We supply carrier aircraft to companies that build survey and inspection systems and add their own cameras and sensors.
We need an electric six-rotor drone (a hexacopter) for them to fit out, built by a light sheet-metal, tube and machining shop.

1. Volume: 150 aircraft a year. The shop cannot lay up or cure carbon-fibre prepreg.
2. Payload 5 kg. Mass with batteries but no payload: 10 kg at most, so 15 kg at take-off.
3. Wheelbase 1,200 mm between opposite rotor axes.
4. Full thrust at least 1.6 times the take-off weight.
5. Battery supply 44.4 V nominal, to suit the chargers in use. No more than 1,650 W in hover with full payload.
6. Hover for 60 minutes without payload and 25 minutes with it, with a fifth of the charge left.
7. The payload hangs underneath, on four M3 screws on a 38 mm square or one 1/4 inch camera screw. It needs 12 V at 4 A and a signal lead. It is aimed by hand from level to straight down, and kept from the rotors' vibration.
8. For transport it packs without tools into cases of 750 x 750 x 600 mm inside.
9. Field crews rebuild it. Units that look alike but differ must not go together unnoticed.
10. A failed motor or its electronics is changed without soldering.
11. A landing at 1 m/s with full payload leaves nothing bent.
12. Works from -20 to 45 °C, in light rain, and at 15 m/s forward speed.
13. While people handle the aircraft, a switch on it keeps all six motors dead, even if the flight computer hangs. Releasing the switch starts nothing.

**Design reasoning**

**What has to stay in the air**

The 1,200 mm wheelbase puts the rotors 600 mm from the centre, and also 600 mm from each other. A 24 inch propeller is 610 mm across and would hit its neighbour. With 21 inch blades the tip radius is 267 mm, and neighbours pass about 65 mm apart.

At 15 kg each rotor lifts 24.5 N. The ideal hover power is 24.5^1.5 / √(2 × 1.225 × 0.224 m²) = 164 W per rotor. At 60% overall efficiency, six take about 1,640 W. An 18 inch propeller needs 21/18 times as much, about 1,900 W, so 21 inch it is. The payload's own 12 V × 4 A adds 48 W, and about 1,690 W is just over the limit.

At 10 kg the same sum gives 890 W. An hour on 80% of the charge then needs about 1,110 Wh. Two six-cell packs of 25 Ah give 44.4 V × 25 Ah = 1,110 Wh when wired in series. They weigh 4.7 kg, nearly half the allowance, so every other gram matters.

For gusts I want about 49 N per rotor, which takes about 1.3 N m at 5,000 rpm. A direct-drive 6010 outrunner of 130 rpm/V gives 0.8 N m steady and 1.4 N m at peak. A gearbox would add mass and wear for torque that the motor already has.

The blades fold, so a blade that touches a twig can swing back. Each weighs 20 g with its centre about 130 mm out, so at 524 rad/s it pulls 0.02 × 0.13 × 524² = 714 N. A headed 7075 sleeve of 8 mm, pressed through the milled 7075 hub and let into the clamp plate, takes that pull. The M4 screw only holds the plate down.

**Six cantilevers without carbon**

A carbon shell could be both skin and structure, but this shop can't cure one. I try a moulded nylon shell instead. Its stubs are 142 mm long, with the rotor 430 mm from their root. In damp PA6, at about 1 GPa, even 62 x 1.5 mm all along lets the rotor rise by 49 × (430³ - 288³) / (3 × 1,000 × 130,500) = 7 mm. The same length of 40 x 0.8 aluminium tube gives 0.7 mm. So the skin is only a cover, and metal carries the flight loads.

Each stub hides a 6061 spar tube. Two gussets weld it to a channel foot, and the feet are bolted between a 1 mm belly plate and a 1.5 mm battery floor, 35 mm apart. Two plates on posts would rack like a table, so six bent links join foot to foot under the same screws and close the box. The spar's weakest section is in the gussets just outside the foot: 49 N × 489 mm over 385 mm³ is 62 MPa. Welded 6061 yields at about 110 MPa.

The body is one rotationally moulded PA6 piece, 1.5 mm thick. Nylon grows with heat and moisture, so it floats on foam: 1.5 mm clear of each spar, and trimmed 4.5 mm short of the ring nut. The landing-gear bolts pass it through metal sleeves, so they don't clamp the plastic. The lid is formed from 1 mm polycarbonate and bonded to a 3 mm aluminium ring that stiffens its rim against the gasket.

**Arms that come off by hand**

A folding arm keeps its wiring joined, but it needs a latch without play, and a damaged arm stays on the aircraft. I choose plug-in arms. A turned spigot, 32 mm across and 29 mm long, enters a socket bonded in the spar, and a captive M42 x 1.5 ring nut pulls its flange home. Bending at the joint face is 49 N × 267 mm = 13 N m. Power and signal contacts join in the same movement.

Three rotors turn each way. The key pin points up on anticlockwise arms and down on clockwise ones. An arm in a stub of the wrong sense therefore goes in only upside down, which nobody misses.

The arm is 36 x 0.8 mm 6061 tube, roll-bent upward by 17 degrees and welded into a spun 5052 pod. At its root the thrust gives 49 × 264 / 762 = 17 MPa, away from the screw holes. In forward flight a two-bladed rotor nods its motor twice a turn, and a bowl with a raw rim would go oval. I turn the rim in to a 71 mm mouth round the 68 mm motor.

The speed controller sits on the pod's floor, which is its heat sink. Supply, throttle, lamp and motor leads all plug into it. The motor leads are long enough to be plugged with the motor beside the pod, so a swap takes screws and plugs only.

**Feet, camera and wiring**

Four bent 7075 legs are the landing springs. They slide into two square cross tubes bolted under the frame, and end in tees on two skids.

A rigid camera mount would pass on the rotors' shake, at roughly 50 to 60 Hz in hover. Four silicone dampers of 25 N/mm carry 5 kg at √(100,000 / 5) / 2π = 22.5 Hz. The plates' own give lowers that. If the aircraft stops dead at 1 m/s, the payload sinks about 7.6 mm, and rubber snubbers wait at 10 mm. Eyes round the four spacers hold the payload if a damper tears. The tray turns 90 degrees each way and is clamped by M4 screws.

Battery current runs down the nose as a close pair, while the compass stands on a mast over a rear arm. A 125 A fuse sits in the main lead, for about 110 A at peak, and each arm has its own 30 A fuse. A latching button under the belly drops a latch on the distribution board, which grounds all six throttle lines without the flight controller. Only a fresh arming command by radio sets it again.

**Going together**

Belly plate, spars and links go in through the battery opening and are screwed from below. Sockets, electronics, antenna and battery floor follow, then the gear as one unit and the payload mount. Arms are built on the bench and plugged in. Lid, batteries and propellers come last. In service, one lid screw opens the battery bay.

**Against the brief**

- Volume, 150 a year: most parts need no tooling of their own; the body needs a mould, and lid and pods need forming tools. Not costed.
- Mass: missed. Batteries 4.7 kg, arms with pods and motor stators 2.2, body and frame 1.7, rotors 1.0, gear 0.8 and the rest 1.1 make 11.5 kg. With 5 kg of payload it takes off at 16.5 kg. Aluminium in the place where carbon would serve costs that. Losing 1.5 kg would take nearly all of body and frame, so I ask the buyer before release: will 11.5 kg do, with 48 minutes empty and 3.5 kg of payload within 15 kg, at about 1,690 W?
- Payload of 5 kg: lifted, but above the 15 kg limit. At 15 kg in all, 3.5 kg is left for it.
- Wheelbase: met, 1,200 mm.
- Thrust: 6 × 49 / 162 = 1.8 times the weight at 16.5 kg, if the rotors give the 49 N that I count on. To be tested.
- Supply: met, 44.4 V. Hover power: missed, about 1,940 W at 16.5 kg with the payload's supply. Hover torque is then 1.3 × 27 / 49 = 0.72 N m against 0.8 N m steady, which leaves little for hot days. If the windings overheat at 45 °C, a larger motor has to go in.
- Endurance: missed without payload, about 48 minutes. With payload about 27 minutes, to be tested.
- Payload fixing, signal lead and aiming range: met, with M3 holes on a 38 mm square, a slot for the 1/4 inch screw, a plug beside the tray and 90 degrees of tilt. 12 V supply: the regulator is rated for just the 4 A, so its heat in the closed body has to be tested at 45 °C. Isolation, and the clamp's hold on an off-centre camera: to be tested.
- Transport: met. Ring nuts turn by hand, and the unit left is 644 x 666 x 530 mm, in a case of 750 x 750 x 600 mm. The six arms, each 563 x 534 x 119 mm with blades spread, stand side by side in a second.
- Mix-ups: met for the arms, by the key pins, and for the 5 V and 12 V regulators, which look and mount alike: the 12 V one has a two-pin output socket, which refuses the four-pin plug of the 5 V lead. Missed for the blades, since either hand fits any hub. Wrong blades push down instead of lifting, so before release each hand must fit only rotors that turn its way. A hub for each hand isn't enough, because any hub fits any motor, and any motor any arm. How to key all three joints has to be worked out, and the model doesn't have it yet. Missed for the speed controllers too: they are alike, and the motor leads lie in the same order in every arm, so only a setting in the controller gives a motor its sense, and a spare set the other way goes in unnoticed. Before release the arm's own wiring must set the sense, and the model doesn't have that yet either. Repair without soldering: met, since spare motors are supplied with their plugs on.
- Landing: 16.5 kg at 1 m/s brings 8.3 J. I estimate that the four legs together take 12 J before they set; touching down on one skid is still to be worked out. The camera mount's bent sheet is the weak spot: if the aircraft stops dead, 2.5 mm sheet would see 380 × 29 / 56 = 197 MPa in the tray's floor beside the M3 holes, and 380 × 12 / 22 = 207 MPa in the yoke's feet at their screws, where 5052 bears about 190. So both are of 3 mm sheet, which sees (2.5 / 3)² = 0.69 of that, 137 and 144 MPa. To be tested. On the single 1/4 inch screw a narrow camera base could bring 380 × 48 / 37.5 = 486 MPa, since the slot leaves 25 mm of the floor's 61. The tray needs a backing plate there, which isn't drawn yet.
- Temperature, rain and 15 m/s: to be tested. The motors are open to air, and the pods drain through floor vents.
- Switch: to be tested. It protects people handling a stopped aircraft. Nobody should reach under turning rotors for it, so the pilot stops those by radio. That command passes through the flight controller, and a hung one would leave them turning: the receiver must get its own line to the latch, which the model lacks.
- Arm vibration: I expect the first modes at 22 to 29 Hz, below the hover speeds. The next, near 66 Hz, lie close to the 62 Hz of hover at 16.5 kg. Only a built frame will show it. If it shakes there, the arms need a stiffer tube.

design.py (build123d, millimetres) builds the pieces and their assembly, and ends with product, the parts list, where each made piece names the folder of its shop programs. Its other words: bodies: what moves as one, the first standing still; joins: how the copies of a body hold; joints: a tree, each at 0 in the pose drawn; stops: copies that meet at the end of a range; cables: drawn only; order: each copy with the way it comes from, and how far; show: about six seconds of the product at work; carries: the load of its use; yearly: how many are made in a year; spec: the ratings, loads, sizes and flows of such a product; drives: what moves each axis; tools: tool points with their payload; balances: it walks, flies, swims or balances. Part 1 of 4:

FILE: design.py
"""Electric hexacopter, 1200 mm wheelbase, with plug-in arms and folding blades. The red arms, toward -x, are the nose."""

import functools
import math

from build123d import *


# Layout
ROTOR_R = 600
ARM_ANGLES = [30, 90, 150, 210, 270, 330]
RED_ARMS = (2, 3)
ANTENNA_ARM = 5
ROTOR_SENSE = [1, -1, 1, -1, 1, -1]  # 1: anticlockwise from above
ROTOR_ANGLES = [21, 109, 67, 140, 154, 74]
BLADE_LAG = [(0, 0), (0, 0), (0, 0), (7, -7), (-1, 2), (0, 1)]
BELLY_Z = 362
GLUE = 0.1  # bond line
TUBE_GLUE = 0.15  # bond line in a drawn tube's bore
BEDDING = 0.2  # elastic sealant on the hull's inside, which no mould forms: the ribs are sanded to fit
M3_CLEAR, M4_CLEAR = 3.4, 4.5
M3_CORE, M4_CORE = 2.5, 3.3
PLATE_T = 2
ROUTED_R = 3  # inside corners of the plates
SHEET_T, SHEET_BEND_R = 3, 3
CLINCH_HOLE, CLINCH_D, CLINCH_H, CLINCH_SHANK, STANDOFF_HOLE = 5.4, 7.9, 2, 0.9, 4.2  # self-clinching nut M4 and standoff M3

BODY_R = 170
BODY_WALL = 1.5
STUB_H = 50
SEAM_R, SEAM_H = 150, 99
RIM_R, RIM_H = 149, 96.5  # recessed rim
RIM_DRAINS = [(75, 37), (53, 5)]  # notches in the seam's lip on both sides: angle from the tail, width
MOUTH_R, MOUTH_FLAT, MOUTH_CORNER = 137, 126, 30
STUB_D, STUB_END_D = 62, 46
STUB_ROOT, STUB_TAPER, STUB_NECK, STUB_END = 130, 234, 290, 312  # trimmed 4.5 short of the ring nut, since nylon grows
STUB_SCRAP, STUB_SCRAP_EDGE = 10, 6  # the moulding's closed ends, which are trimmed off
STUB_CURVE, STUB_BLEND = 100, 20
LINER_START, LINER_END, LINER_T, LINER_HOLE, LINER_SEAM = 292, 315, 2, 6, 0.5  # foam round the spar: it carries the stub and keeps rain out
STUB_Z = BELLY_Z + STUB_H
INSIDE_Z = BELLY_Z + BODY_WALL

DOME_R, DOME_H = 200, 67.5
LID_WALL = 1
SEAM_GAP = 1.2
LID_Z = BELLY_Z + SEAM_H + SEAM_GAP
DOME_LIFT = 0.2  # the dome's edge clears the hinge
RIM_Z = BELLY_Z + RIM_H
LID_RING_R, LID_RING_T, LID_RING_LAND, LID_RING_BEVEL = 148.2, 3, 0.3, 41  # the lid's stiff rim: the gasket lifts its sides by 0.65
GASKET_W, GASKET_T, GASKET_SET_BACK = 4, 6, 0.5  # foam of 20 kPa at most, squeezed by 38% at hinge and screw and by 27% at the sides
LID_SCREW_X = 139
WELL_D, WELL_BORE, WELL_SINK = 11, 8, 1
LID_SCREW_Z = LID_Z + LID_RING_T - WELL_SINK
LID_SCREW_L, LID_CLIP_AT, LID_CLIP, LID_CLIP_PLAY = 14, 8.3, (7, 3.2, 0.6), 0.05  # DIN 6799 3.2 keeps the screw in the lid
LID_NUT_BOSS, LID_NUT_FLANGE, LID_NUT_FLANGE_T = (16, 10.5), (21, 13), 11.5  # oblong, so that it can't turn in the rim
LID_NUT_RECESS_D, LID_NUT_RECESS = 7.6, 6.6  # room for the clip
LID_NUT_THREAD_L, LID_NUT_DRILLED = 13.2, 14.5  # blind, since it lies outside the gasket
LID_NUT_H = LID_Z - RIM_Z + BODY_WALL
HINGE_X, HINGE_Z = -154, (RIM_Z + LID_Z) / 2
HINGE_L, HINGE_TONGUE, HINGE_LEAF, HINGE_T, KNUCKLE_D, HINGE_PIN_D = 40, 20, 20, 1.2, 4, 2
HINGE_RIM_HOLES = [(-140, y) for y in (-15, 15)]
HINGE_LID_HOLES = [(-137.5, y) for y in (-5, 5)]
HINGE_NOTCH = 42
LID_OPEN = 187  # until the dome lies on the front stubs

# Frame: a welded spar in each stub, its foot bolted between belly plate and battery floor; links under the same screws join the feet to a closed box.
# At 49 N each the motors rise 3.9 mm, and the arms' first modes lie at 22 to 29 Hz, between the attitude loop and the rotors' 48 to 83 Hz.
# The skin floats on foam round the frame: no screw clamps it, and no metal of the frame locates it.
FRAME_T, FRAME_H, BELLY_PLATE_T = 1.5, 35, 1
GEAR_SLEEVE_D, GEAR_SLEEVE_L, GEAR_SLEEVE_HOLE = 12, 3, 15  # it takes a leg bolt's preload past the skin
BELLY_PAD_T, BELLY_PAD_R, BELLY_PAD_GAP, BELLY_PAD_HOLE = 2, 76, 8, 8  # water drains between the two pads
FOOT_R, FOOT_END, FOOT_W, FOOT_H, FOOT_WINDOW = 94, 110, 50, FRAME_H - 2 * FRAME_T, (22, 16)
FOOT_NUT_R, FOOT_NUT_Y, FOOT_HEAD_HOLE = 103, 14, 11
FOOT_BOLTS = [tuple(Vector(FOOT_NUT_R, y).rotate(Axis.Z, a))[:2] for a in ARM_ANGLES for y in (-FOOT_NUT_Y, FOOT_NUT_Y)]
LINK_H, LINK_WAIST, LINK_FLARE, LINK_BEND, LINK_PLAY = FRAME_H - 4 * FRAME_T, 10, (11.5, 22), 30, 0.5  # leads cross over and under the waist
LINK_R, LINK_HALF, _ = Vector(FOOT_R - LINK_PLAY, -FOOT_W / 2).rotate(Axis.Z, LINK_BEND)
EAR_W, EAR_HOLE, EAR_ROOT_R = 14, 5.5, FOOT_R - LINK_PLAY - FRAME_T  # the link's ears clasp the foot's flanges
EAR_Y = FOOT_W / 2 - FOOT_NUT_Y  # from the corner of the bend
LINK_TAB = EAR_Y + EAR_W / 2
SPAR_D, SPAR_WALL, SPAR_START, SPAR_END = 40, 0.8, 134, 316
GUSSET_HEEL, GUSSET_EDGE, GUSSET_END, GUSSET_TIP = 119, [(144, -36), (170, -15)], 205, 5  # the lower edge follows the hull into the stub
GUSSET_STEP, GUSSET_SLOT, GUSSET_SLOT_W, GUSSET_PLAY = (128, -9), [(108, -28.5), (128, -26)], 12, 0.1
BELLY_PLATE_Z = BELLY_Z + GEAR_SLEEVE_L
BELLY_TOP = BELLY_PLATE_Z + BELLY_PLATE_T
FRAME_Z = BELLY_TOP + FRAME_H / 2
FLOOR_Z = BELLY_TOP + FRAME_H
FLOOR_TOP = FLOOR_Z + FRAME_T
BELLY_PLATE_R, BELLY_PLATE_BORE, BELLY_WINDOW, BELLY_SPOKE_W, PORT_CLEAR, FRAME_CORNER = 117, 40, (44, 78), 16, 22, 8
FLOOR_WINDOWS = [(0, 0, 62, 48), (0, 58, 62, 44), (80, 0, 20, 34)]  # x, y, length, width, mirrored both ways
GEAR_X, GEAR_Y = 66, 56
GEAR_HOLES = [(x, y) for x in (-GEAR_X, GEAR_X) for y in (-GEAR_Y, GEAR_Y)]

# Wall stiffeners and batteries
RIB_FOOT, RIB_BACK_R, RIB_BORDER = 15, 146, 4
RIB_WINDOWS = [(28, 42), (46, 60), (64, 77)]  # heights above the belly
PACK_L, PACK_W, PACK_H, PACK_EDGE, PACK_GAP = 200, 90, 65, 5, 4
PACK_Y = (PACK_W + PACK_GAP) / 2
PACK_PAD_X, PACK_PAD_W, PACK_PAD_T, PACK_PAD_HOLE = 66, 50, 6, 9  # over the gear's posts
PACK_Z = FLOOR_TOP + PACK_PAD_T
STOP_W, STOP_H, STOP_PAD_H, STOP_PAD_T = 52, 24, 16, 2  # the floor's ends, turned up against the packs
STOP_X, STOP_RELIEF, FLOOR_L = PACK_L / 2 + STOP_PAD_T, 2, 210
STRAP_X, STRAP_W, STRAP_T, STRAP_SLOT_L = 48, 20, 1.5, 26
PACK_PLUG = (16, 22, 14)
PACK_PLUG_NOSE, PLUG_GRIP = (10, 18, 8), 0.04
PACK_PLUG_X, PACK_POLE_Y = 72, 5.5  # on top of the packs, where a hand grips them

# Electronics. Packs, fuse, sensor and board are turned by POWER_TURN, so that the battery current runs in the nose, far from the compass.
POWER_TURN = 180
BOARD_R, BOARD_T, BOARD_HOLE, BOARD_SPACER_L = 56, 2, 3.2, 5
BOARD_POST_L, BOARD_STUD_L, BOARD_THREAD_L = 12, 6, 6
BOARD_HOLES = [(x, y) for x in (-17, 17) for y in (-30, 30)]
BOARD_Z = BELLY_PLATE_Z + BOARD_SPACER_L
BOARD_TOP = BOARD_Z + BOARD_T
MAIN_PAD_X, MAIN_PAD_Y, MAIN_PAD_HOLE = 24, 8, 4.5
OUTLET_R, OUTLET_PITCH, OUTLET_PIN_HOLE = 48, 5, 1.9  # XT30PW
OUTLET_LUG_X, OUTLET_LUG_PITCH, OUTLET_LUG_HOLE = 5, 11, 1
OUTLET_BACK, OUTLET_FACE, OUTLET_W, OUTLET_H, OUTLET_PLUG_L = 4, 8, 10, 5.2, 14
THROTTLE_R, THROTTLE_Y, STOP_PLUG_X, STOP_PLUG_Y = 50, 11.5, -22, 10.5  # two-pin JST GH sockets
THROTTLE_SIDES = [1 if angle < 180 else -1 for angle in ARM_ANGLES]
FEED_X, FEED_Y, FEED_HOLE, FEED_PLUG_H = 26, 41, 10, 8
DECK_L, DECK_W, DECK_R, DECK_CORNER = 92, 172, 91, 8
DECK_Z = BOARD_TOP + BOARD_POST_L
DECK_TOP = DECK_Z + PLATE_T
CONTROLLER, CONTROLLER_PAD_T = (60, 42, 12), 2
RADIO, RADIO_AT = (48, 28, 11), (-22, -62)
RECEIVER, RECEIVER_AT = (44, 22, 9), (-24, 64)
REGULATOR, REGULATOR_Y, REGULATOR_PITCH = (22, 32, 11), 67, 22
SENSOR, FUSE, INLINE_X = (26, 15, 14), (26, 14, 14), 72
PORT_X, PORT_Y = 46, 98  # two aerials, the arming button and the payload leads
AERIALS = [(-PORT_X, -PORT_Y), (-PORT_X, PORT_Y)]
SMA_HOLE, BUTTON_HOLE, GLAND_HOLE, DRAIN_D = 6.5, 7.2, 12.2, 3
SMA_THREAD, SMA_PITCH, SMA_THREAD_L, SMA_NUT_T, SMA_MATED = 6.35, 0.706, 11.4, 2, 5.5  # 1/4-36; the plug seats 2.3 short of the panel nut
GLAND_THREAD, GLAND_THREAD_L, GLAND_NUT_T, GLAND_LEAD_Y = 12, 8, 5, 1.5  # M12 x 1.5
BUTTON, BUTTON_THREAD, BUTTON_THREAD_L, BUTTON_NUT_T = (12, 11, 12), 7, 6, 2  # M7 x 0.75
WHIP_D, WHIP_L, SHORT_WHIP_L = 11, 255, 70
MAIN_WIRE, ARM_WIRE, PHASE_WIRE, SIGNAL_WIRE, THIN_WIRE = 6, 3.4, 2.8, 2, 1.4  # 8, 14 and 16 AWG
BEND_RATIO = 3.4

# Arm coupling, x from the face where spigot and socket meet
JOINT_R = 333
THREAD_D, THREAD_PITCH, THREAD_L = 42, 1.5, 10  # M42 x 1.5
SPIGOT_D, SPIGOT_PLAY, SPIGOT_L = 32, 0.05, 29  # H8/f7
LAND_D, LAND_L, SEAL_RAMP = 34, 10, 2.5  # the key's slot lies in a wider mouth, which the O-ring doesn't touch
SOCKET_L, SOCKET_DEPTH, SOCKET_COLLAR_T, SOCKET_RELIEF_D = 39, 30, 1.5, 39
SOCKET_SEAT_L, SOCKET_BACK_D = 6, 35
SOCKET_WAIST, SOCKET_WAIST_D = (-28, -20), 35  # the sleeve bears at its two ends
SOCKET_SHOULDER = SPAR_END - JOINT_R
SLEEVE_OF_SOCKET = SPAR_D - 2 * (SPAR_WALL + TUBE_GLUE)
PLUG_D = 27
FLANGE_D, FLANGE_T, TAIL_L, TAIL_BORE, TAIL_RELIEF_D, TAIL_RELIEF_END = 40, 3, 24, 28, 31.5, 14
SEAL_X, SEAL_GROOVE_D, SEAL_GROOVE_W, SEAL_BORE, SEAL_CORD = -16, 29.65, 2, 29.5, 1.5  # O-ring 29.5 x 1.5
KEY_D, KEY_L, KEY_X, KEY_SLOT_W, KEY_SLOT_X = 3, 10, -7, 3.1, -7.5  # the key enters before the contacts
KEY_FOOT_R = 9  # the key's inner end clocks the plug
KEY_HOLE, KEY_RIB_BORE, KEY_RIB_W = 2.97, 22, 8  # press fit
KEY_TURN = {1: 0, -1: 180}  # key up on anticlockwise arms and down on clockwise ones, so that no arm goes upright into a wrong stub
LUG_SLOT_X, LUG_SLOT_L, LUG_R = -32, 4, 15.5  # in line with the key's slot, it clocks the receptacle
LOCK_X, LOCK_CORD = -13, 2  # greased O-ring 39 x 2 that drags in the nut's skirt
LEAD_IN = 0.5
NUT_D, NUT_L, NUT_LIP_T, NUT_LIP_D, NUT_SKIRT_D, NUT_THREAD_L = 47, 22, 2.5, 36.5, 42.6, 9
NUT_FRONT = FLANGE_T + NUT_LIP_T
FLUTES, FLUTE_D, FLUTE_DEPTH, FLUTE_L = 12, 8, 1, 16
STUB_SCREW_X, ARM_SCREW_X, STUB_SCREW_HOLE = -33, 19, 10  # the stub screws' heads bear on the spar, 2 clear of the skin
COLLAR_SCREW_ANGLES = [45, 135, 225, 315]
CONTACT_Y, SIGNAL_H, CONTACT_FLOAT = 5, -8, 0.25
RECEPTACLE_L, CONTACT_L, CONTACT_RECESS, PLUG_GAP = 9, 7, 7.5, 0.2  # the pins lie inside the spigot's nose
PLUG_FACE, PLUG_BACK = CONTACT_RECESS - SPIGOT_L, KEY_X + KEY_D

ARM_ROOT = JOINT_R + FLANGE_T
ARM_D, ARM_WALL = 36, 0.8
TAIL_D = ARM_D - 2 * (ARM_WALL + TUBE_GLUE)
ARM_STRAIGHT, ARM_BEND_R, ARM_RISE, ARM_RUN = 26, 300, 17, 122.5  # the tube stands into the pod as a drip lip
ARM_TANGENT = ARM_BEND_R * math.tan(math.radians(ARM_RISE / 2))
ARM_KNEE = ARM_STRAIGHT + ARM_TANGENT
ARM_DRAIN_X, ARM_DRAIN_D = 25, 2  # at the arm's lowest point
BUNG_ALONG, BUNG_T, BUNG_D, BUNG_SLIT = 157, 4, 35, 0.4  # slit for the finished harness, it shuts the arm against the pod's rain
BUNG_LEADS = [(-CONTACT_Y, -9, ARM_WIRE), (CONTACT_Y, -9, ARM_WIRE), (0, -9, SIGNAL_WIRE), (0, -3, SIGNAL_WIRE)]  # y, z, diameter
POD_X, POD_FLOOR, POD_H, POD_WALL, POD_WELD_GAP = ROTOR_R - ARM_ROOT, 16, 58, 1, 0.1
POD_ROWS = [(77, 0), (85, 31), (80, POD_H), (76, POD_H + 8)]  # diameter, height; the lip cuts the curve short
POD_EDGE, POD_BLEND = 8, 5
POD_LIP_D, POD_LIP_BEND, POD_LIP_SLOPE = 71, 4, 5  # the rim is turned in round the motor, so that the bowl stays round as the motor nods
LAMP_ALONG, LAMP_D, LAMP_BEZEL_D = 145, 5, 8
POD_POSTS = [(x, y) for x in (-18.5, 18.5) for y in (-18.5, 18.5)]
POD_VENTS, VENT_D = [(x, y) for x in (-10, 0, 10) for y in (-21, 21)], 7  # they also drain the pod

# Drive, heights above the pod's underside
POD_POST_L = 30
MOTOR_PLATE_D, MOTOR_PLATE_T, MOTOR_PLATE_BORE = 66, 3, 14
PHASE_R, PHASE_PITCH, PHASE_SLOT = 24, 4, (16, 6)
ESC, ESC_HOLES, ESC_THREAD_L = (50, 26, 14), [(-21, 0), (21, 0)], 5  # screwed to the pod's floor, which is its heat sink
ESC_SOCKET_X, ESC_SOCKET_W, ESC_SOCKET_H = 15, 20, 28  # the controller's sockets face the arm
SUPPLY_PLUG, PHASE_PLUG = (0, 19.2, 10.2, 5.2, 6), (9.5, 22.5, 5.2, 12, 6)  # XT30 and MR30: y and height of the axis, width, height, length of the nose
THROTTLE_PLUG, LAMP_PLUG = (-3, 24.5, 5.2, 3, 3), (3, 24.5, 4, 3, 3)
POD_PLUG_L, POD_PLUG_STEP, PHASE_PLUG_PITCH = 8, 0.6, 3.5
MOTOR_PLATE_H = POD_WALL + POD_POST_L
MOTOR_SEAT = MOTOR_PLATE_H + MOTOR_PLATE_T

# Motor 6010, from its mounting face
MOTOR_D, MOTOR_H, MOTOR_PCD = 68, 29, 25
MOTOR_HOLES = [(MOTOR_PCD / 2, 0), (0, MOTOR_PCD / 2), (-MOTOR_PCD / 2, 0), (0, -MOTOR_PCD / 2)]
HUB_HOLES = [(0, MOTOR_PCD / 2), (0, -MOTOR_PCD / 2)]
STATOR_D, STATOR_BORE, STACK, STACK_Z, TEETH, TOOTH_W = 60, 32, 10, 8, 24, 2.4
YOKE_D, SHOE_T, COIL_T = 38, 1, 1.2
MAGNETS, MAGNET_T, AIR_GAP = 28, 2, 0.4
BELL_BOTTOM, BELL_ROOF = 5, 24
SHAFT_D, PILOT_H, MOTOR_THREAD_L = 8, 4, 5
BEARING_D, BEARING_W, BEARING_RACE_D, BEARING_SEATS = 16, 5, 10.6, (3, 17)  # 688

# Folding propeller, 21 x 7 inch, from the motor's seat
PIVOT_R = 35
HUB_W, HUB_T, HUB_FLANGE_D, HUB_FLANGE_T, HUB_BLEND, PILLAR_L = 14, 5, 34, 3, 9, 30
BLADE_ROOT_T, BLADE_EYE = 5, 8.1
WASHER_D, WASHER_BORE, WASHER_T = 14, 8.2, 0.8
WAVE_T, WAVE_GAP = 0.15, 0.6  # the wave washer, 1.08 high when free, presses 25 N
BLADE_H = HUB_T + WASHER_T
BLADE_TOP = BLADE_H + BLADE_ROOT_T
PILLAR_H = BLADE_TOP + WASHER_T + WAVE_GAP
PIVOT_D, PIVOT_PRESS, PIVOT_HEAD_D, PIVOT_HEAD_T = 8, 0.03, 10, 1  # pressed through the hub, it carries the blade's pull of 715 N
PIVOT_NECK_D, PIVOT_NECK_L, PIVOT_PLAY = 6, 1.8, 0.03  # let into the clamp
CLAMP_T = 2
BLADE_SHANK = [  # span from the pivot, leading edge, trailing edge, thickness, pitch angle, lift; last the camber at mid-chord
    (3, 5.5, -5.5, 3.6, 0, 0, 0), (9, 6.5, -6.5, 4, 2, 0, 0), (15, 8.5, -11, 4.2, 8, 0.6, 0.1), (21, 12, -22, 4.2, 14, 1.6, 0.6), (27, 14.5, -31, 4, 17, 2.3, 1.2),
    (33, 15, -34, 3.9, 17, 2.5, 1.5), (39, 15, -33.5, 3.8, 17, 2.5, 1.5)]
BLADE_WING = [BLADE_SHANK[-1], (78, 13.5, -27, 3.2, 14.5, 2.5, 1.2), (116, 12, -22, 2.7, 12, 2.5, 1), (155, 10.5, -18, 2.2, 9.5, 2.5, 0.85),
              (193, 9, -14.5, 1.8, 8, 2.5, 0.7), (232, 8, -11, 1.4, 7, 2.5, 0.6)]
AEROFOIL = [[(0, 0), (0.05, 0.33), (0.17, 0.55), (0.36, 0.62), (0.65, 0.46), (0.88, 0.22), (1, 0)],
            [(1, 0), (0.88, -0.12), (0.65, -0.22), (0.36, -0.36), (0.17, -0.38), (0.05, -0.26), (0, 0)]]  # share of chord, share of thickness
FOLD_BACK, FOLD_FORWARD = 104.5, 133  # until the blade meets hub or clamp

CROSS_TUBE, CROSS_WALL, CROSS_CORNER, CROSS_L = 20, 2.5, 1, 190
CROSS_BORE, LEG_START, LEG_PIN_Y = 16, 46, 74  # the leg stops on the bore's end, and its cross screw lies on the neutral axis
CROSS_BORE_DEPTH = CROSS_L / 2 - LEG_START
CROSS_WINDOW_D, CROSS_WINDOWS = 11, [16 * n for n in range(-2, 3)]  # on the neutral axis, between the legs
LEG_D, LEG_WALL, LEG_BEND_R = 15.875, 1.2, 120  # 5/8 inch tube
LEG_TOP_Z = BELLY_Z - CROSS_TUBE / 2
SKID_Y, SKID_Z, SKID_D, SKID_WALL, SKID_L = 310, 10, 10, 1.5, 634
SLEEVE_D, SLEEVE_L = 20, 210
SLEEVE_BORE, SLEEVE_OVERHANG = 9.5, 5  # stretched over the skid, and covering its sawn end
SLEEVE_X = (SKID_L - SLEEVE_L) / 2 + SLEEVE_OVERHANG
TEE_X, TEE_W, TEE_L, TEE_H, TEE_EDGE, TEE_BLEND = 87, 19, 32, 27, 8, 3
TEE_SOCKET, TEE_FLOOR, TEE_BORE, TEE_SCREW_H = 16, 7, 10.1, 18
LEG_CORNERS = [(GEAR_X, LEG_START, LEG_TOP_Z), (GEAR_X, 142, LEG_TOP_Z), (GEAR_X, 238, 278), (GEAR_X, 293, 198), (TEE_X, SKID_Y, 56), (TEE_X, SKID_Y, SKID_Z + TEE_FLOOR)]

# Satellite antenna, heights above the stub's axis
MAST_R = 222
BAND_BORE, BAND_D, BAND_W, MAST_HOLE = 62.3, 65, 12, 7
COLLAR_D, COLLAR_BORE, COLLAR_TOP, COLLAR_FLOOR = 30, 26.5, 43, 35
POST_D, POST_WALL = 26, 1.5
HEAD_D, HEAD_BOTTOM, HEAD_SEAM, HEAD_TOP, HEAD_EDGE, HEAD_WALL = 80, 100, 105, 118, 6, 1.5
HEAD_LIP_H, HEAD_LIP_T, HEAD_PLAY, HEAD_SCREW_H = 6, 2, 0.4, 108
GNSS_D, GNSS_SEAT = 58, 105
GNSS_PEGS, GNSS_PEG_R, GNSS_PEG_D = [0, 210], 26.5, 2  # the compass fits one way only, its arrow to the nose
MAST_PEG_Y, MAST_PEG_D, PEG_PLAY = 8, 2.8, 0.2  # through collar, band and stub, it clocks the mast
SPOUT_D, SPOUT_BORE, SPOUT_END, HEAD_BOSS_W, HEAD_BOSS_R = 6.6, 4.4, 28, 7, 30.5

# Payload mount: it floats on four dampers under the cross tubes, and is captive on the four spacers that pass through its eyes
MOUNT_T, HANGER_SPACER_L, HANGER_STUD_L, HANGER_THREAD_L = 3, 40, 8, 10
HANGER_W, HANGER_Y, DAMPER_Y = 18, 30, 54
HANGER_HOLES, DAMPERS = ([(x, y) for x in (-GEAR_X, GEAR_X) for y in (-across, across)] for across in (HANGER_Y, DAMPER_Y))
HANGER_TOP = BELLY_Z - CROSS_TUBE - HANGER_SPACER_L
HANGER_Z = HANGER_TOP - MOUNT_T
DAMPER_D, DAMPER_H, DAMPER_WALL = 24, 25, 5  # 25 N/mm each: 5 kg bounce at 17 Hz and rock at 7 and 9 Hz
DAMPER_END_D, DAMPER_END_T, DAMPER_BOSS_D, DAMPER_BOSS_H = 18, 1.5, 7, 5  # 15 of travel between the bosses, half of it used in a sink of 1.3 m/s
SNUBBER_D, SNUBBER_BORE, SNUBBER_H = 18, 9, 15  # it catches the floating plate after 10
FLOAT_BAR_W, FLOAT_BEAM, FLOAT_TIP_W, FLOAT_EYE = 20, (24, 54), 14, 12
FLOAT_Z = HANGER_TOP + DAMPER_H
YOKE_W, YOKE_STRIP, YOKE_DROP, CHEEK_D, CHEEK_BLEND = 104, 28, 95, 54, 20
CHEEK_FOOT_Y, CHEEK_FOOT_HOLES = 24, [(-8, 39), (8, 39), (0, 29)]
YOKE_HOLES = [(side * x, side * y) for side in (1, -1) for x, y in CHEEK_FOOT_HOLES]
TILT_R, TILT = 13, 90  # the tray is aimed by hand and clamped in two arc slots
CHEEK_WASHER = (9, 4.3, 0.8)  # ISO 7089 M4
CHEEK_HOLES = [0, TILT_R]  # pivot and clamp screw, above the tilt axis
TRAY_FRONT, TRAY_BACK, TRAY_DROP, TRAY_SIDE_L, TRAY_SIDE_H, TRAY_PLAY, TRAY_CORNER = -28, 33, 24, 40, 44, 0.1, 6
TRAY_W = YOKE_W - 2 * (SHEET_T + TRAY_PLAY)
TRAY_Z = FLOAT_Z - YOKE_DROP - TRAY_DROP
TRAY_HOLES, TRAY_SLOT = [(x, y) for x in (-19, 19) for y in (-19, 19)], (36, 6.6)  # four M3 and a 1/4 inch camera screw
TIE_Z, TIE_W, TIE_T = FLOAT_Z - 47, 2.5, 1  # holds the payload leads on the yoke's outside
LEAD_ENDS = [(76, -34.5, 170), (61, -31.5, 146)]

LOW = (Align.CENTER, Align.CENTER, Align.MIN)
HIGH = (Align.CENTER, Align.CENTER, Align.MAX)
FLIP = Rot(180, 0, 0)


def facing(point, normal):
    return Location(Plane(origin=point, z_dir=normal))


def radial(x, r, angle):
    """A place on a cylinder round the x axis, facing outward; angle 0 is up."""
    return Rot(angle, 0, 0) * Pos(x, 0, r)


def turned(profile, axis=Axis.Z):
    """A body of revolution from corners (radius, position along the axis)."""
    with BuildPart() as part:
        with BuildSketch(Plane.XZ):
            Polygon(*(profile if axis == Axis.Z else [(x, r) for r, x in profile]), align=None)
        revolve(axis=axis)
    return part.part


# ---------------------------------------------------------------- body and lid

def hull_section(wall=0):
    """Half of the round hull in section, wall inside its skin."""
    with BuildSketch() as section:
        with BuildLine():
            RadiusArc((BODY_R - STUB_H, 0), (BODY_R, STUB_H), -STUB_H)
            TangentArc((BODY_R, STUB_H), (SEAM_R, SEAM_H), tangent=(0, 1))
            Polyline((SEAM_R, SEAM_H), (RIM_R, SEAM_H), (RIM_R, RIM_H), (0, RIM_H), (0, 0), (BODY_R - STUB_H, 0))
        make_face()
        if wall:
            mirror(about=Plane.YZ)
            offset(amount=-wall)
            split(bisect_by=Plane.YZ)
    return section.sketch


@functools.cache
def hull(wall=0):
    """The closed moulding with its six stubs, wall inside its skin."""
    root, neck, end = STUB_D / 2 - wall, STUB_END_D / 2 - wall, STUB_END + STUB_SCRAP - wall
    with BuildPart() as stub:
        with BuildSketch(Plane.XZ.shift_origin((0, 0, STUB_H))) as taper:
            with BuildLine():
                FilletPolyline((STUB_ROOT, root), (STUB_TAPER, root), (STUB_NECK, neck), (end, neck), radius=STUB_CURVE)
                Polyline((end, neck), (end, 0), (STUB_ROOT, 0), (STUB_ROOT, root))
            make_face()
            fillet(taper.vertices().sort_by_distance((end, neck))[0], STUB_SCRAP_EDGE - wall)
        revolve(axis=Axis((0, 0, STUB_H), (1, 0, 0)))
    section = hull_section(wall)
    with BuildPart() as shape:
        with BuildSketch(Plane.XZ) as half:
            add(section)
            if wall:  # the melt rounds the hollow under the seam's lip
                fillet(half.vertices().sort_by(Axis.Y)[-1], wall / 2)
        revolve(axis=Axis.Z)
        with PolarLocations(0, len(ARM_ANGLES), ARM_ANGLES[0]):
            add(stub.part)
        fillet(shape.edges().filter_by(GeomType.BSPLINE), STUB_BLEND + wall)
    return shape.part


def mouth(grow=0):
    """The battery opening: a circle with flats for the hinge and the lid's screw."""
    with BuildSketch() as opening:
        Circle(MOUTH_R + grow)
        Rectangle(2 * (MOUTH_FLAT + grow), 4 * MOUTH_R, mode=Mode.INTERSECT)
        fillet([v for v in opening.vertices() if abs(v.Y) > 1], MOUTH_CORNER + grow)
    return opening.sketch


BELLY_HOLES = [*((p, GEAR_SLEEVE_HOLE) for p in GEAR_HOLES), *((p, FOOT_HEAD_HOLE) for p in FOOT_BOLTS), *((p, SMA_HOLE) for p in AERIALS),
               ((PORT_X, PORT_Y), BUTTON_HOLE), ((PORT_X, -PORT_Y), GLAND_HOLE), ((0, 0), DRAIN_D)]  # the drain also vents the barometer
STUBS = [Rot(0, 0, angle) * Pos(0, 0, STUB_H) for angle in ARM_ANGLES]
MAST_PEG_HOLE = MAST_PEG_D + 2 * PEG_PLAY
STUB_HOLES = [*((stub * radial(JOINT_R + STUB_SCREW_X, STUB_END_D / 2, a), STUB_SCREW_HOLE) for stub in STUBS for a in COLLAR_SCREW_ANGLES),
              *((STUBS[ANTENNA_ARM] * Pos(MAST_R, y, STUB_D / 2), d) for y, d in ((0, MAST_HOLE), (MAST_PEG_Y, MAST_PEG_HOLE)))]


def lid_nut_hole():
    with BuildSketch() as hole:
        with Locations((LID_SCREW_X, 0)):
            SlotOverall(*(size + 2 * GLUE for size in LID_NUT_BOSS), rotation=90)
    return hole.sketch


def lip_notches():
    """Where the seam's lip is cut down to the rim: for the hinge, and to drain the gutter outside the gasket."""
    with BuildPart() as notches:
        for angle, width in [(180, HINGE_NOTCH), *((side * a, w) for a, w in RIM_DRAINS for side in (1, -1))]:
            with Locations(Rot(0, 0, angle) * Pos(SEAM_R, 0, RIM_H)):
                Box(HINGE_LEAF / 2, width, SEAM_H - RIM_H + 1, align=LOW)
    return notches.part


def make_body():
    notches, openings = lip_notches(), [mouth(), lid_nut_hole()]
    skin, room = hull(), hull(BODY_WALL) - Pos(0, 0, -BODY_WALL) * notches
    with BuildPart() as cuts:
        with BuildSketch(Plane.XY.offset(RIM_H)):
            add(openings)
            with Locations(*HINGE_RIM_HOLES):
                Circle(M3_CLEAR / 2)
        extrude(amount=2 * BODY_WALL, both=True)
        add(notches)
        with BuildSketch():
            for place, d in BELLY_HOLES:
                with Locations(place):
                    Circle(d / 2)
        extrude(amount=2 * BODY_WALL, both=True)
        with Locations(*[stub * Pos(STUB_END, 0, 0) * Rot(0, 90, 0) for stub in STUBS]):
            Cylinder(STUB_D / 2, 2 * STUB_SCRAP, align=LOW)
        for d in sorted({size for _, size in STUB_HOLES}):
            with Locations(*[place for place, size in STUB_HOLES if size == d]):
                Cylinder(d / 2, 5 * BODY_WALL)
    with BuildPart() as body:
        add(skin)
        add(room, mode=Mode.SUBTRACT)
        add(cuts.part, mode=Mode.SUBTRACT)
    return body.part


def dome(wall=0, foot=0):
    """The lid's dome as a solid, wall inside its skin, down to the height foot."""
    r, centre = DOME_R - wall, DOME_H - DOME_R
    edge = (math.sqrt(r ** 2 - (foot - centre) ** 2), foot)
    with BuildPart() as shape:
        with BuildSketch(Plane.XZ):
            with BuildLine():
                TangentArc((0, centre + r), edge, tangent=(1, 0))
                Polyline(edge, (0, foot), (0, centre + r))
            make_face()
        revolve(axis=Axis.Z)
    return shape.part.rotate(Axis.Z, 90)


def make_lid():
    skin, room = dome(), dome(LID_WALL, -1)
    with BuildPart() as lid:
        add(skin)
        add(room, mode=Mode.SUBTRACT)
        with Locations((LID_SCREW_X, 0, 0)):
            Cylinder(WELL_BORE / 2, DOME_H, align=LOW, mode=Mode.SUBTRACT)
    return lid.part


def make_lid_ring():
    top = LID_RING_R - (LID_RING_T - LID_RING_LAND) * math.tan(math.radians(LID_RING_BEVEL))
    disc, opening = turned([(0, 0), (LID_RING_R, 0), (LID_RING_R, LID_RING_LAND), (top, LID_RING_T), (0, LID_RING_T)]), mouth()
    with BuildPart() as ring:
        add(disc)
        with BuildSketch():
            add(opening)
            with Locations(*HINGE_LID_HOLES):
                Circle(M3_CLEAR / 2)
        extrude(amount=LID_RING_T, mode=Mode.SUBTRACT)
        with Locations((LID_SCREW_X, 0, LID_RING_T)):
            CounterBoreHole(M4_CLEAR / 2, WELL_BORE / 2, WELL_SINK)
    return ring.part


def make_screw_well():
    room = dome(LID_WALL + GLUE)
    with BuildPart() as well:
        with BuildSketch():
            Circle(WELL_D / 2)
            Circle(WELL_BORE / 2, mode=Mode.SUBTRACT)
        extrude(amount=DOME_H)
        with Locations((-LID_SCREW_X, 0, DOME_LIFT - LID_RING_T)):
            add(room, mode=Mode.INTERSECT)
    return well.part


def make_lid_gasket():
    outer, inner = mouth(GASKET_SET_BACK + GASKET_W), mouth(GASKET_SET_BACK)
    with BuildPart() as gasket:
        with BuildSketch():
            add(outer)
            add(inner, mode=Mode.SUBTRACT)
        extrude(amount=GASKET_T)
    return gasket.part


def make_lid_nut():
    with BuildPart() as nut:
        with BuildSketch():
            SlotOverall(*LID_NUT_BOSS, rotation=90)
        extrude(amount=LID_NUT_H)
        with BuildSketch():
            SlotOverall(*LID_NUT_FLANGE, rotation=90)
        extrude(amount=-LID_NUT_FLANGE_T)
        with Locations((0, 0, LID_NUT_H)):
            CounterBoreHole(M4_CORE / 2, 2, LID_NUT_THREAD_L, LID_NUT_DRILLED)
            Hole(LID_NUT_RECESS_D / 2, LID_NUT_RECESS)
    return nut.part


def make_stiffener():
    inside, border = hull_section(BODY_WALL + BEDDING), hull_section(BODY_WALL + BEDDING + RIB_BORDER)
    with BuildPart() as rib:
        with BuildSketch():
            with Locations((RIB_BACK_R, RIB_FOOT)):
                Rectangle(BODY_R, RIM_H - BODY_WALL - 1 - RIB_FOOT, align=Align.MIN)
            add(inside, mode=Mode.INTERSECT)
        extrude(amount=PLATE_T / 2, both=True)
        with BuildSketch() as windows:
            for low, high in RIB_WINDOWS:
                with Locations((RIB_BACK_R + RIB_BORDER, low)):
                    Rectangle(BODY_R, high - low, align=Align.MIN)
            add(border, mode=Mode.INTERSECT)
            fillet([v for v in windows.vertices() if any(abs(v.Y - h) < 0.01 for pair in RIB_WINDOWS for h in pair)], ROUTED_R - 1)
        extrude(amount=PLATE_T, both=True, mode=Mode.SUBTRACT)
    return rib.part


# ---------------------------------------------------------------- frame

def tube(d, wall, start, end):
    """A straight tube along x."""
    with BuildPart() as part:
        with BuildSketch(Plane.YZ.offset(start)):
            Circle(d / 2)
            Circle(d / 2 - wall, mode=Mode.SUBTRACT)
        extrude(amount=end - start)
    return part.part


SPAR_HOLES = [radial(JOINT_R + STUB_SCREW_X, SPAR_D / 2, a) for a in COLLAR_SCREW_ANGLES]


def make_spar_tube():
    blank = tube(SPAR_D, SPAR_WALL, SPAR_START, SPAR_END)
    with BuildPart() as spar:
        add(blank)
        with Locations(*SPAR_HOLES):
            Hole(M3_CLEAR / 2, 3 * SPAR_WALL)
    return spar.part


def make_stub_liner():
    """A strip of foam wrapped round the spar's end, its seam underneath."""
    blank = tube(SPAR_D + 2 * LINER_T, LINER_T, LINER_START, LINER_END)
    with BuildPart() as liner:
        add(blank)
        Box(2 * SPAR_END, LINER_SEAM, SPAR_D, align=HIGH, mode=Mode.SUBTRACT)
        with Locations(*SPAR_HOLES):
            Cylinder(LINER_HOLE / 2, 4 * LINER_T, mode=Mode.SUBTRACT)
    return liner.part


def make_spar_gusset():
    """x along the spar and y up from its axis; its top edge is welded to the tube's side, its back into the foot."""
    back, (low, high) = FOOT_R + FRAME_T + GUSSET_PLAY, (FRAME_Z - STUB_Z + side * (FOOT_H / 2 - FRAME_T - GUSSET_PLAY) for side in (-1, 1))
    with BuildPart() as gusset:
        with BuildSketch() as outline:
            Polygon((back, low), (GUSSET_HEEL, low), *GUSSET_EDGE, (GUSSET_END, -GUSSET_TIP), (GUSSET_END, 0), (SPAR_START, 0), GUSSET_STEP, (FOOT_END + 1, high),
                    (back, high), align=None)
            fillet(outline.vertices().group_by(Axis.X)[0], FRAME_T)
            fillet([outline.vertices().sort_by_distance(corner)[0] for corner in (GUSSET_STEP, *GUSSET_EDGE)], ROUTED_R)
            SlotCenterPoint((Vector(GUSSET_SLOT[0]) + Vector(GUSSET_SLOT[1])) / 2, GUSSET_SLOT[1], GUSSET_SLOT_W, mode=Mode.SUBTRACT)
        extrude(amount=FRAME_T)
    return gusset.part


def make_spar_foot():
    """A channel, its web on z = 0; the arm's sleeved leads pass through the window."""
    bent = channel(FOOT_H, FOOT_END - FOOT_R, FRAME_T, FRAME_T)
    with BuildPart() as foot:
        add(bent)
        Box(FOOT_W, FOOT_H, FOOT_END - FOOT_R, align=LOW, mode=Mode.INTERSECT)
        with BuildSketch():
            RectangleRounded(*FOOT_WINDOW, 2 * ROUTED_R)
        extrude(amount=FRAME_T, mode=Mode.SUBTRACT)
        with Locations(*[(x, 0, FOOT_NUT_R - FOOT_R) for x in (-FOOT_NUT_Y, FOOT_NUT_Y)]):
            Cylinder(CLINCH_HOLE / 2, 2 * FOOT_H, rotation=(90, 0, 0), mode=Mode.SUBTRACT)
    return foot.part


def link_waist():
    """What is cut from both edges of a link."""
    (narrow, wide), waist, edge = LINK_FLARE, LINK_WAIST / 2, LINK_H / 2
    with BuildSketch() as notches:
        Polygon((waist, narrow), (waist, -narrow), (edge, -wide), (LINK_H, -wide), (LINK_H, wide), (edge, wide), align=None)
        fillet(notches.vertices().group_by(Axis.X)[0], ROUTED_R)
        mirror(about=Plane.YZ)
    return notches.sketch


LINK_TABS = [Rot(0, 0, a) * Pos(0, LINK_HALF, 0) * Rot(LINK_BEND, 0, 0) for a in (0, 180)]  # y along the tab's outer face


def make_frame_link():
    """It carries the shear from one foot to the next; its outer face is z = 0. Each tab has two ears, and a notch for the arm's leads."""
    notches, bent = link_waist(), channel(FRAME_H, FOOT_END - EAR_ROOT_R, FRAME_T, FRAME_T)
    with BuildPart() as ears:
        add(bent)
        Box(EAR_W, FRAME_H, FOOT_END - EAR_ROOT_R, align=LOW, mode=Mode.INTERSECT)
        with Locations((0, 0, FOOT_NUT_R - EAR_ROOT_R)):
            Cylinder(EAR_HOLE / 2, 2 * FRAME_H, rotation=(90, 0, 0), mode=Mode.SUBTRACT)
    with BuildPart() as link:
        with BuildSketch(Plane.YZ):
            with BuildLine():
                tip = Vector(LINK_HALF, 0) + Vector(LINK_TAB, 0).rotate(Axis.Z, LINK_BEND)
                FilletPolyline((-tip.X, tip.Y), (-LINK_HALF, 0), (LINK_HALF, 0), tip, radius=2 * FRAME_T)
                offset(amount=FRAME_T, side=Side.LEFT)
            make_face()
        extrude(amount=LINK_H / 2, both=True)
        extrude(notches, FRAME_T, dir=(0, 0, 1), mode=Mode.SUBTRACT)
        with Locations(*[tab * Pos(0, EAR_Y, FRAME_T) * FLIP * Rot(0, 0, 90) for tab in LINK_TABS]):
            add(ears.part)
        with BuildSketch(*[Plane(tab * Pos(0, FOOT_W / 2)) for tab in LINK_TABS]):
            RectangleRounded(*FOOT_WINDOW, 2 * ROUTED_R, rotation=90)
        extrude(amount=FRAME_T, mode=Mode.SUBTRACT)
    return link.part


def belly_outline():
    """The belly plate's edge, notched round the four ports."""
    with BuildSketch() as outline:
        RegularPolygon(FOOT_END, 6, major_radius=False)
        Circle(BELLY_PLATE_R, mode=Mode.INTERSECT)
        with GridLocations(2 * PORT_X, 2 * PORT_Y + PORT_CLEAR, 2, 2):
            SlotCenterToCenter(PORT_CLEAR, PORT_CLEAR, rotation=90, mode=Mode.SUBTRACT)
    return outline.sketch


def make_belly_plate():
    outline = belly_outline()
    near, far = [(r, (r / 2 - BELLY_SPOKE_W / 2) / math.cos(math.radians(30))) for r in BELLY_WINDOW]
    with BuildSketch() as window:
        Polygon((near[0], -near[1]), (far[0], -far[1]), far, near, align=None)
        fillet(window.vertices(), FRAME_CORNER)
    with BuildPart() as plate:
        with BuildSketch():
            add(outline)
            Circle(BELLY_PLATE_BORE / 2, mode=Mode.SUBTRACT)
            with PolarLocations(0, 5, POWER_TURN + 60, 300):  # fuse and sensor lie on the sixth field
                add(window.sketch, mode=Mode.SUBTRACT)
            with Locations(*GEAR_HOLES, *FOOT_BOLTS):
                Circle(M4_CLEAR / 2, mode=Mode.SUBTRACT)
            with Locations(*BOARD_HOLES):
                Circle(STANDOFF_HOLE / 2, mode=Mode.SUBTRACT)
        extrude(amount=BELLY_PLATE_T)
    return plate.part


def make_belly_pad():
    """One of two between the belly plate and the skin; it seals the skin's holes round sleeves and screws."""
    outline = belly_outline()
    with BuildPart() as pad:
        with BuildSketch():
            add(outline)
            Circle(BELLY_PAD_R, mode=Mode.SUBTRACT)
            split(bisect_by=Plane.YZ.offset(BELLY_PAD_GAP / 2))
            for holes, d in ((GEAR_HOLES, GEAR_SLEEVE_D), (FOOT_BOLTS, BELLY_PAD_HOLE)):
                with Locations(*holes):
                    Circle(d / 2, mode=Mode.SUBTRACT)
        extrude(amount=BELLY_PAD_T)
    return pad.part


def make_gear_sleeve():
    with BuildPart() as sleeve:
        Cylinder(GEAR_SLEEVE_D / 2, GEAR_SLEEVE_L, align=LOW)
        Hole(M4_CLEAR / 2)
    return sleeve.part


def floor_flat():
    """The battery floor between its two bends."""
    with BuildSketch() as flat:
        RegularPolygon(FOOT_END, 6, major_radius=False)
        Rectangle(FLOOR_L, 4 * FOOT_END, mode=Mode.INTERSECT)
        fillet(flat.vertices(), ROUTED_R)
        with GridLocations(FLOOR_L, 0, 2, 1):
            Rectangle(FLOOR_L - 2 * (STOP_X - 2 * FRAME_T), STOP_W + 2 * STOP_RELIEF, mode=Mode.SUBTRACT)
        Rectangle(2 * (STOP_X - FRAME_T), STOP_W)
        for x, y, length, width in FLOOR_WINDOWS:
            with GridLocations(2 * x, 2 * y, 2 if x else 1, 2 if y else 1):
                RectangleRounded(length, width, 2 * ROUTED_R, mode=Mode.SUBTRACT)
        with GridLocations(2 * STRAP_X, PACK_W + PACK_GAP, 2, 3):
            SlotOverall(STRAP_SLOT_L, PACK_GAP, mode=Mode.SUBTRACT)
        with Locations(*GEAR_HOLES, *FOOT_BOLTS):
            Circle(M4_CLEAR / 2, mode=Mode.SUBTRACT)
    return flat.sketch


def make_battery_floor():
    bent, flat = channel(2 * (STOP_X + FRAME_T), STOP_H, FRAME_T, FRAME_T), floor_flat()
    with BuildPart() as floor:
        add(bent, rotation=(0, 0, 90))
        with BuildSketch(Plane.YZ):
            RectangleRounded(STOP_W, 2 * STOP_H, ROUTED_R)
        extrude(amount=PACK_L, both=True, mode=Mode.INTERSECT)
        Box(2 * (STOP_X - FRAME_T), PACK_L, STOP_H, mode=Mode.SUBTRACT)
        extrude(flat, FRAME_T)
    return floor.part


PACK_PAD_HOLES = [(x, y) for x, y in GEAR_HOLES + FOOT_BOLTS if max(abs(x - PACK_PAD_X), abs(y - PACK_Y)) < PACK_PAD_W / 2]


def make_battery_pad():
    """One of four, two of them laid upside down; its holes clear the screws' heads."""
    with BuildPart() as pad:
        with BuildSketch():
            with Locations((PACK_PAD_X, PACK_Y)):
                RectangleRounded(PACK_PAD_W, PACK_PAD_W, FRAME_CORNER)
            with Locations(*PACK_PAD_HOLES):
                Circle(PACK_PAD_HOLE / 2, mode=Mode.SUBTRACT)
        extrude(amount=PACK_PAD_T)
    return pad.part


def make_stop_pad():
    with BuildPart() as pad:
        with BuildSketch():
            RectangleRounded(STOP_PAD_H, STOP_W, ROUTED_R)
        extrude(amount=STOP_PAD_T)
    return pad.part

def make_distribution_board():
    with BuildPart() as board:
        Cylinder(BOARD_R, BOARD_T, align=LOW)
        with Locations(*BOARD_HOLES):
            Hole(BOARD_HOLE / 2)
        with Locations((MAIN_PAD_X, MAIN_PAD_Y), (MAIN_PAD_X, -MAIN_PAD_Y)):
            Hole(MAIN_PAD_HOLE / 2)
        for x, pitch, d in ((0, OUTLET_PITCH, OUTLET_PIN_HOLE), (OUTLET_LUG_X, OUTLET_LUG_PITCH, OUTLET_LUG_HOLE)):
            with PolarLocations(OUTLET_R + x, len(ARM_ANGLES), ARM_ANGLES[0]), GridLocations(0, pitch, 1, 2):
                Hole(d / 2)
    return board.part


REGULATOR_HOLES = [(FEED_X, side * REGULATOR_Y + end * REGULATOR_PITCH / 2) for side in (1, -1) for end in (1, -1)]


def make_avionics_plate():
    with BuildPart() as deck:
        with BuildSketch():
            RectangleRounded(DECK_L, DECK_W, DECK_CORNER)
            Circle(DECK_R, mode=Mode.INTERSECT)
            with Locations(*BOARD_HOLES, *REGULATOR_HOLES):
                Circle(M3_CLEAR / 2, mode=Mode.SUBTRACT)
            with Locations((FEED_X, FEED_Y), (FEED_X, -FEED_Y)):
                Circle(FEED_HOLE / 2, mode=Mode.SUBTRACT)
        extrude(amount=PLATE_T)
    return deck.part


def make_controller_pad():
    with BuildPart() as pad:
        with BuildSketch():
            RectangleRounded(CONTROLLER[0] - 4, CONTROLLER[1] - 4, ROUTED_R)
        extrude(amount=CONTROLLER_PAD_T)
    return pad.part


# ---------------------------------------------------------------- arms and couplings

SLOPE = Pos(ARM_KNEE, 0, 0) * Rot(0, -ARM_RISE, 0)  # x runs up the arm's rising part
POD_PLACE = Pos(POD_X, 0, POD_FLOOR)
POD_MOUTH = POD_PLACE.inverse() * SLOPE * Pos(ARM_TANGENT + ARM_RUN, 0, 0) * Rot(0, -90, 0)  # the tube's end in the pod, z down the arm
LAMP_PLACE = SLOPE * Pos(LAMP_ALONG, 0, ARM_D / 2)
ARM_HOLES = [*((radial(ARM_SCREW_X - FLANGE_T, ARM_D / 2, a), M3_CLEAR) for a in COLLAR_SCREW_ANGLES), (LAMP_PLACE, LAMP_D + GLUE),
             (radial(ARM_DRAIN_X, ARM_D / 2, 180), ARM_DRAIN_D)]
POD_HOLES = [*((p, M3_CLEAR) for p in POD_POSTS + ESC_HOLES), *((p, VENT_D) for p in POD_VENTS)]


def make_arm():
    with BuildPart() as arm:
        with BuildLine(Plane.XZ) as path:
            Line((0, 0), (ARM_STRAIGHT, 0))
            bend = JernArc((ARM_STRAIGHT, 0), (1, 0), ARM_BEND_R, ARM_RISE)
            PolarLine(bend @ 1, ARM_RUN, ARM_RISE)
        with BuildSketch(Plane.YZ):
            Circle(ARM_D / 2)
            Circle(ARM_D / 2 - ARM_WALL, mode=Mode.SUBTRACT)
        sweep(path=path.line)
        for place, d in ARM_HOLES:
            with Locations(place):
                Cylinder(d / 2, 6 * ARM_WALL, mode=Mode.SUBTRACT)
    return arm.part


def pod_section(wall=0):
    """Half of the pod's bowl in section, wall inside its skin, before the lip is trimmed."""
    rows = [(d / 2 - wall, max(h, wall)) for d, h in POD_ROWS]
    lip = Plane((POD_LIP_D / 2, POD_H), z_dir=Vector(0, 1).rotate(Axis.Z, -POD_LIP_SLOPE)).offset(-wall)
    with BuildSketch() as section:
        with BuildLine():
            Spline(rows)
            Polyline(rows[-1], (0, rows[-1][1]), (0, wall), rows[0])
        make_face()
        split(bisect_by=lip, keep=Keep.BOTTOM)
        fillet(section.vertices().sort_by_distance(rows[0])[0], POD_EDGE - wall)
        fillet(section.vertices().sort_by_distance(rows[2])[0], POD_LIP_BEND - wall)
    return section.sketch


def pod_bowl(wall=0):
    section = pod_section(wall)
    with BuildPart() as bowl:
        with BuildSketch(Plane.XZ):
            add(section)
        revolve(axis=Axis.Z)
    return bowl.part


def make_pod():
    skin, room = pod_bowl(), pod_bowl(POD_WALL)
    with BuildPart() as pod:
        add(skin)
        add(room, mode=Mode.SUBTRACT)
        with Locations((0, 0, POD_H)):
            Cylinder(POD_LIP_D / 2, POD_H / 2, mode=Mode.SUBTRACT)
        with Locations(POD_MOUTH):
            Cylinder(ARM_D / 2 + POD_WELD_GAP, ARM_D, align=LOW, mode=Mode.SUBTRACT)
        for place, d in POD_HOLES:
            with Locations(place):
                Hole(d / 2, 2 * POD_WALL)
    return pod.part


def make_pod_fairing():
    """The filler over the weld, sanded to a blend whose edges run out in the skins of tube and pod."""
    run_out = 0.05
    skin, sunk = pod_bowl(), pod_bowl(run_out)
    with BuildPart() as fairing:
        add(sunk)
        with Locations(POD_MOUTH):
            Cylinder(ARM_D / 2 - run_out, ARM_D, align=LOW)
        fillet([e for e in fairing.edges().filter_by(GeomType.BSPLINE) if e.center().X < 0], POD_BLEND)
        add(skin, mode=Mode.SUBTRACT)
        with Locations(POD_MOUTH):
            Cylinder(ARM_D / 2, 3 * ARM_D, mode=Mode.SUBTRACT)
    return fairing.part


def make_arm_bung():
    with BuildPart() as bung:
        with BuildSketch():
            Circle(BUNG_D / 2)
            for y, z, d in BUNG_LEADS:
                with Locations((-z, y)):
                    Circle(d / 2, mode=Mode.SUBTRACT)
            with Locations((-BUNG_LEADS[0][1], 0)):
                Rectangle(BUNG_SLIT, 2 * CONTACT_Y, mode=Mode.SUBTRACT)
                Rectangle(BUNG_D, BUNG_SLIT, align=(Align.MAX, Align.CENTER), mode=Mode.SUBTRACT)
        extrude(amount=BUNG_T)
    return bung.part


def make_socket():
    sleeve, crest, relief, mouth_r, bore, seat, back, c = (SLEEVE_OF_SOCKET / 2, THREAD_D / 2, SOCKET_RELIEF_D / 2, LAND_D / 2, SPIGOT_D / 2, PLUG_D / 2,
                                                           SOCKET_BACK_D / 2, LEAD_IN)
    collar, seat_end, waist, (far, near) = SOCKET_SHOULDER + SOCKET_COLLAR_T, -SOCKET_DEPTH - SOCKET_SEAT_L, SOCKET_WAIST_D / 2, SOCKET_WAIST
    blank = turned([(back, -SOCKET_L), (sleeve - c, -SOCKET_L), (sleeve, c - SOCKET_L), (sleeve, far), (waist, far), (waist, near), (sleeve, near),
                    (sleeve, SOCKET_SHOULDER), (SPAR_D / 2, SOCKET_SHOULDER), (SPAR_D / 2, collar),
                    (relief, collar), (relief, -THREAD_L), (crest, -THREAD_L), (crest, -2 * c), (crest - 2 * c, 0), (mouth_r + c, 0), (mouth_r, -c), (mouth_r, -LAND_L),
                    (bore, -LAND_L - SEAL_RAMP), (bore, -SOCKET_DEPTH), (seat + c, -SOCKET_DEPTH), (seat, -SOCKET_DEPTH - c), (seat, seat_end), (back, seat_end)], Axis.X)
    with BuildPart() as socket:
        add(blank)
        with BuildSketch():
            SlotCenterToCenter(-2 * KEY_SLOT_X, KEY_SLOT_W)
            with Locations((LUG_SLOT_X, 0)):
                SlotCenterToCenter(LUG_SLOT_L, KEY_SLOT_W)
        extrude(amount=crest, mode=Mode.SUBTRACT)
        with Locations(*[radial(STUB_SCREW_X, sleeve, a) for a in COLLAR_SCREW_ANGLES]):
            Hole(1.5, seat)
    return socket.part


def make_spigot():
    nose, land, tail, bore, groove, c = (SPIGOT_D - SPIGOT_PLAY) / 2, (LAND_D - SPIGOT_PLAY) / 2, TAIL_D / 2, PLUG_D / 2, SEAL_GROOVE_D / 2, LEAD_IN
    near, far, end = SEAL_X - SEAL_GROOVE_W / 2, SEAL_X + SEAL_GROOVE_W / 2, FLANGE_T + TAIL_L
    rib, rib_near, rib_far = KEY_RIB_BORE / 2, KEY_X - KEY_RIB_W / 2, KEY_X + KEY_RIB_W / 2
    blank = turned([(bore + c, -SPIGOT_L), (nose - 2 * c, -SPIGOT_L), (nose, 2 * c - SPIGOT_L), (nose, near), (groove, near), (groove, far), (nose, far),
                    (nose, -LAND_L - 2 * c), (land, c - LAND_L), (land, 0), (FLANGE_D / 2, 0), (FLANGE_D / 2, FLANGE_T), (tail, FLANGE_T), (tail, end - c), (tail - c, end),
                    (TAIL_BORE / 2, end), (TAIL_BORE / 2, TAIL_RELIEF_END), (TAIL_RELIEF_D / 2, TAIL_RELIEF_END), (TAIL_RELIEF_D / 2, rib_far), (rib, rib_far),
                    (rib, rib_near), (bore, rib_near), (bore, c - SPIGOT_L)], Axis.X)
    with BuildPart() as spigot:
        add(blank)
        with Locations(radial(KEY_X, land, 0)):
            Hole(KEY_HOLE / 2, bore)
        with Locations(*[radial(ARM_SCREW_X, tail, a) for a in COLLAR_SCREW_ANGLES]):
            Hole(1.5, bore)
    return spigot.part


FLUTE_R = NUT_D / 2 + FLUTE_D / 2 - FLUTE_DEPTH


def make_ring_nut():
    outer, skirt, root, lip, back, c = NUT_D / 2, NUT_SKIRT_D / 2, THREAD_D / 2, NUT_LIP_D / 2, NUT_FRONT - NUT_L, LEAD_IN
    blank = turned([(skirt + c, back), (outer - c, back), (outer, back + c), (outer, NUT_FRONT - 2 * c), (outer - 2 * c, NUT_FRONT), (lip, NUT_FRONT), (lip, FLANGE_T),
                    (skirt, FLANGE_T), (skirt, 0), (root, 0), (root, -NUT_THREAD_L), (skirt, root - skirt - NUT_THREAD_L), (skirt, back + c)], Axis.X)
    with BuildPart() as nut:
        add(blank)
        with BuildSketch(Plane.YZ.offset(NUT_FRONT)):
            with PolarLocations(FLUTE_R, FLUTES):
                Circle(FLUTE_D / 2)
        extrude(amount=-FLUTE_L, mode=Mode.SUBTRACT)
    return nut.part


def make_motor_plate():
    with BuildPart() as plate:
        with BuildSketch():
            Circle(MOTOR_PLATE_D / 2)
            Circle(MOTOR_PLATE_BORE / 2, mode=Mode.SUBTRACT)
            with Locations(*POD_POSTS, *MOTOR_HOLES):
                Circle(M3_CLEAR / 2, mode=Mode.SUBTRACT)
            with PolarLocations(PHASE_R, 4):  # one for the phase leads, three for air
                SlotOverall(*PHASE_SLOT, rotation=90, mode=Mode.SUBTRACT)
        extrude(amount=MOTOR_PLATE_T)
    return plate.part


def hub_outline():
    with BuildSketch() as outline:
        SlotCenterToCenter(2 * PIVOT_R, HUB_W)
        Circle(HUB_FLANGE_D / 2)
        fillet([v for v in outline.vertices() if abs(v.X) < HUB_FLANGE_D / 2], HUB_BLEND)
    return outline.sketch


def make_propeller_hub():
    flange = hub_outline()
    with BuildPart() as hub:
        extrude(flange, HUB_FLANGE_T)
        with BuildSketch():
            SlotCenterToCenter(2 * PIVOT_R, HUB_W)
        extrude(amount=HUB_T)
        with BuildSketch():
            SlotOverall(PILLAR_L, HUB_W)
        extrude(amount=PILLAR_H)
        with Locations(FLIP):
            CounterSinkHole(SHAFT_D / 2, SHAFT_D / 2 + LEAD_IN, counter_sink_angle=90)
        with Locations(*HUB_HOLES):
            Hole(M3_CLEAR / 2)
        with GridLocations(2 * PIVOT_R, 0, 2, 1):
            Hole((PIVOT_D - PIVOT_PRESS) / 2)
    return hub.part


def make_blade_clamp():
    with BuildPart() as clamp:
        with BuildSketch():
            SlotCenterToCenter(2 * PIVOT_R, HUB_W)
            Circle(SHAFT_D / 2, mode=Mode.SUBTRACT)
            with GridLocations(2 * PIVOT_R, 0, 2, 1):
                Circle(PIVOT_NECK_D / 2, mode=Mode.SUBTRACT)
        extrude(amount=CLAMP_T)
    return clamp.part


def make_pivot_sleeve():
    r, head, neck, top, c = PIVOT_D / 2, PIVOT_HEAD_D / 2, (PIVOT_NECK_D - PIVOT_PLAY) / 2, PILLAR_H + PIVOT_NECK_L, LEAD_IN / 2
    return turned([(2, -PIVOT_HEAD_T), (head, -PIVOT_HEAD_T), (head, 0), (r, 0), (r, PILLAR_H - c), (r - c, PILLAR_H), (neck, PILLAR_H), (neck, top - c), (neck - c, top), (2, top)])
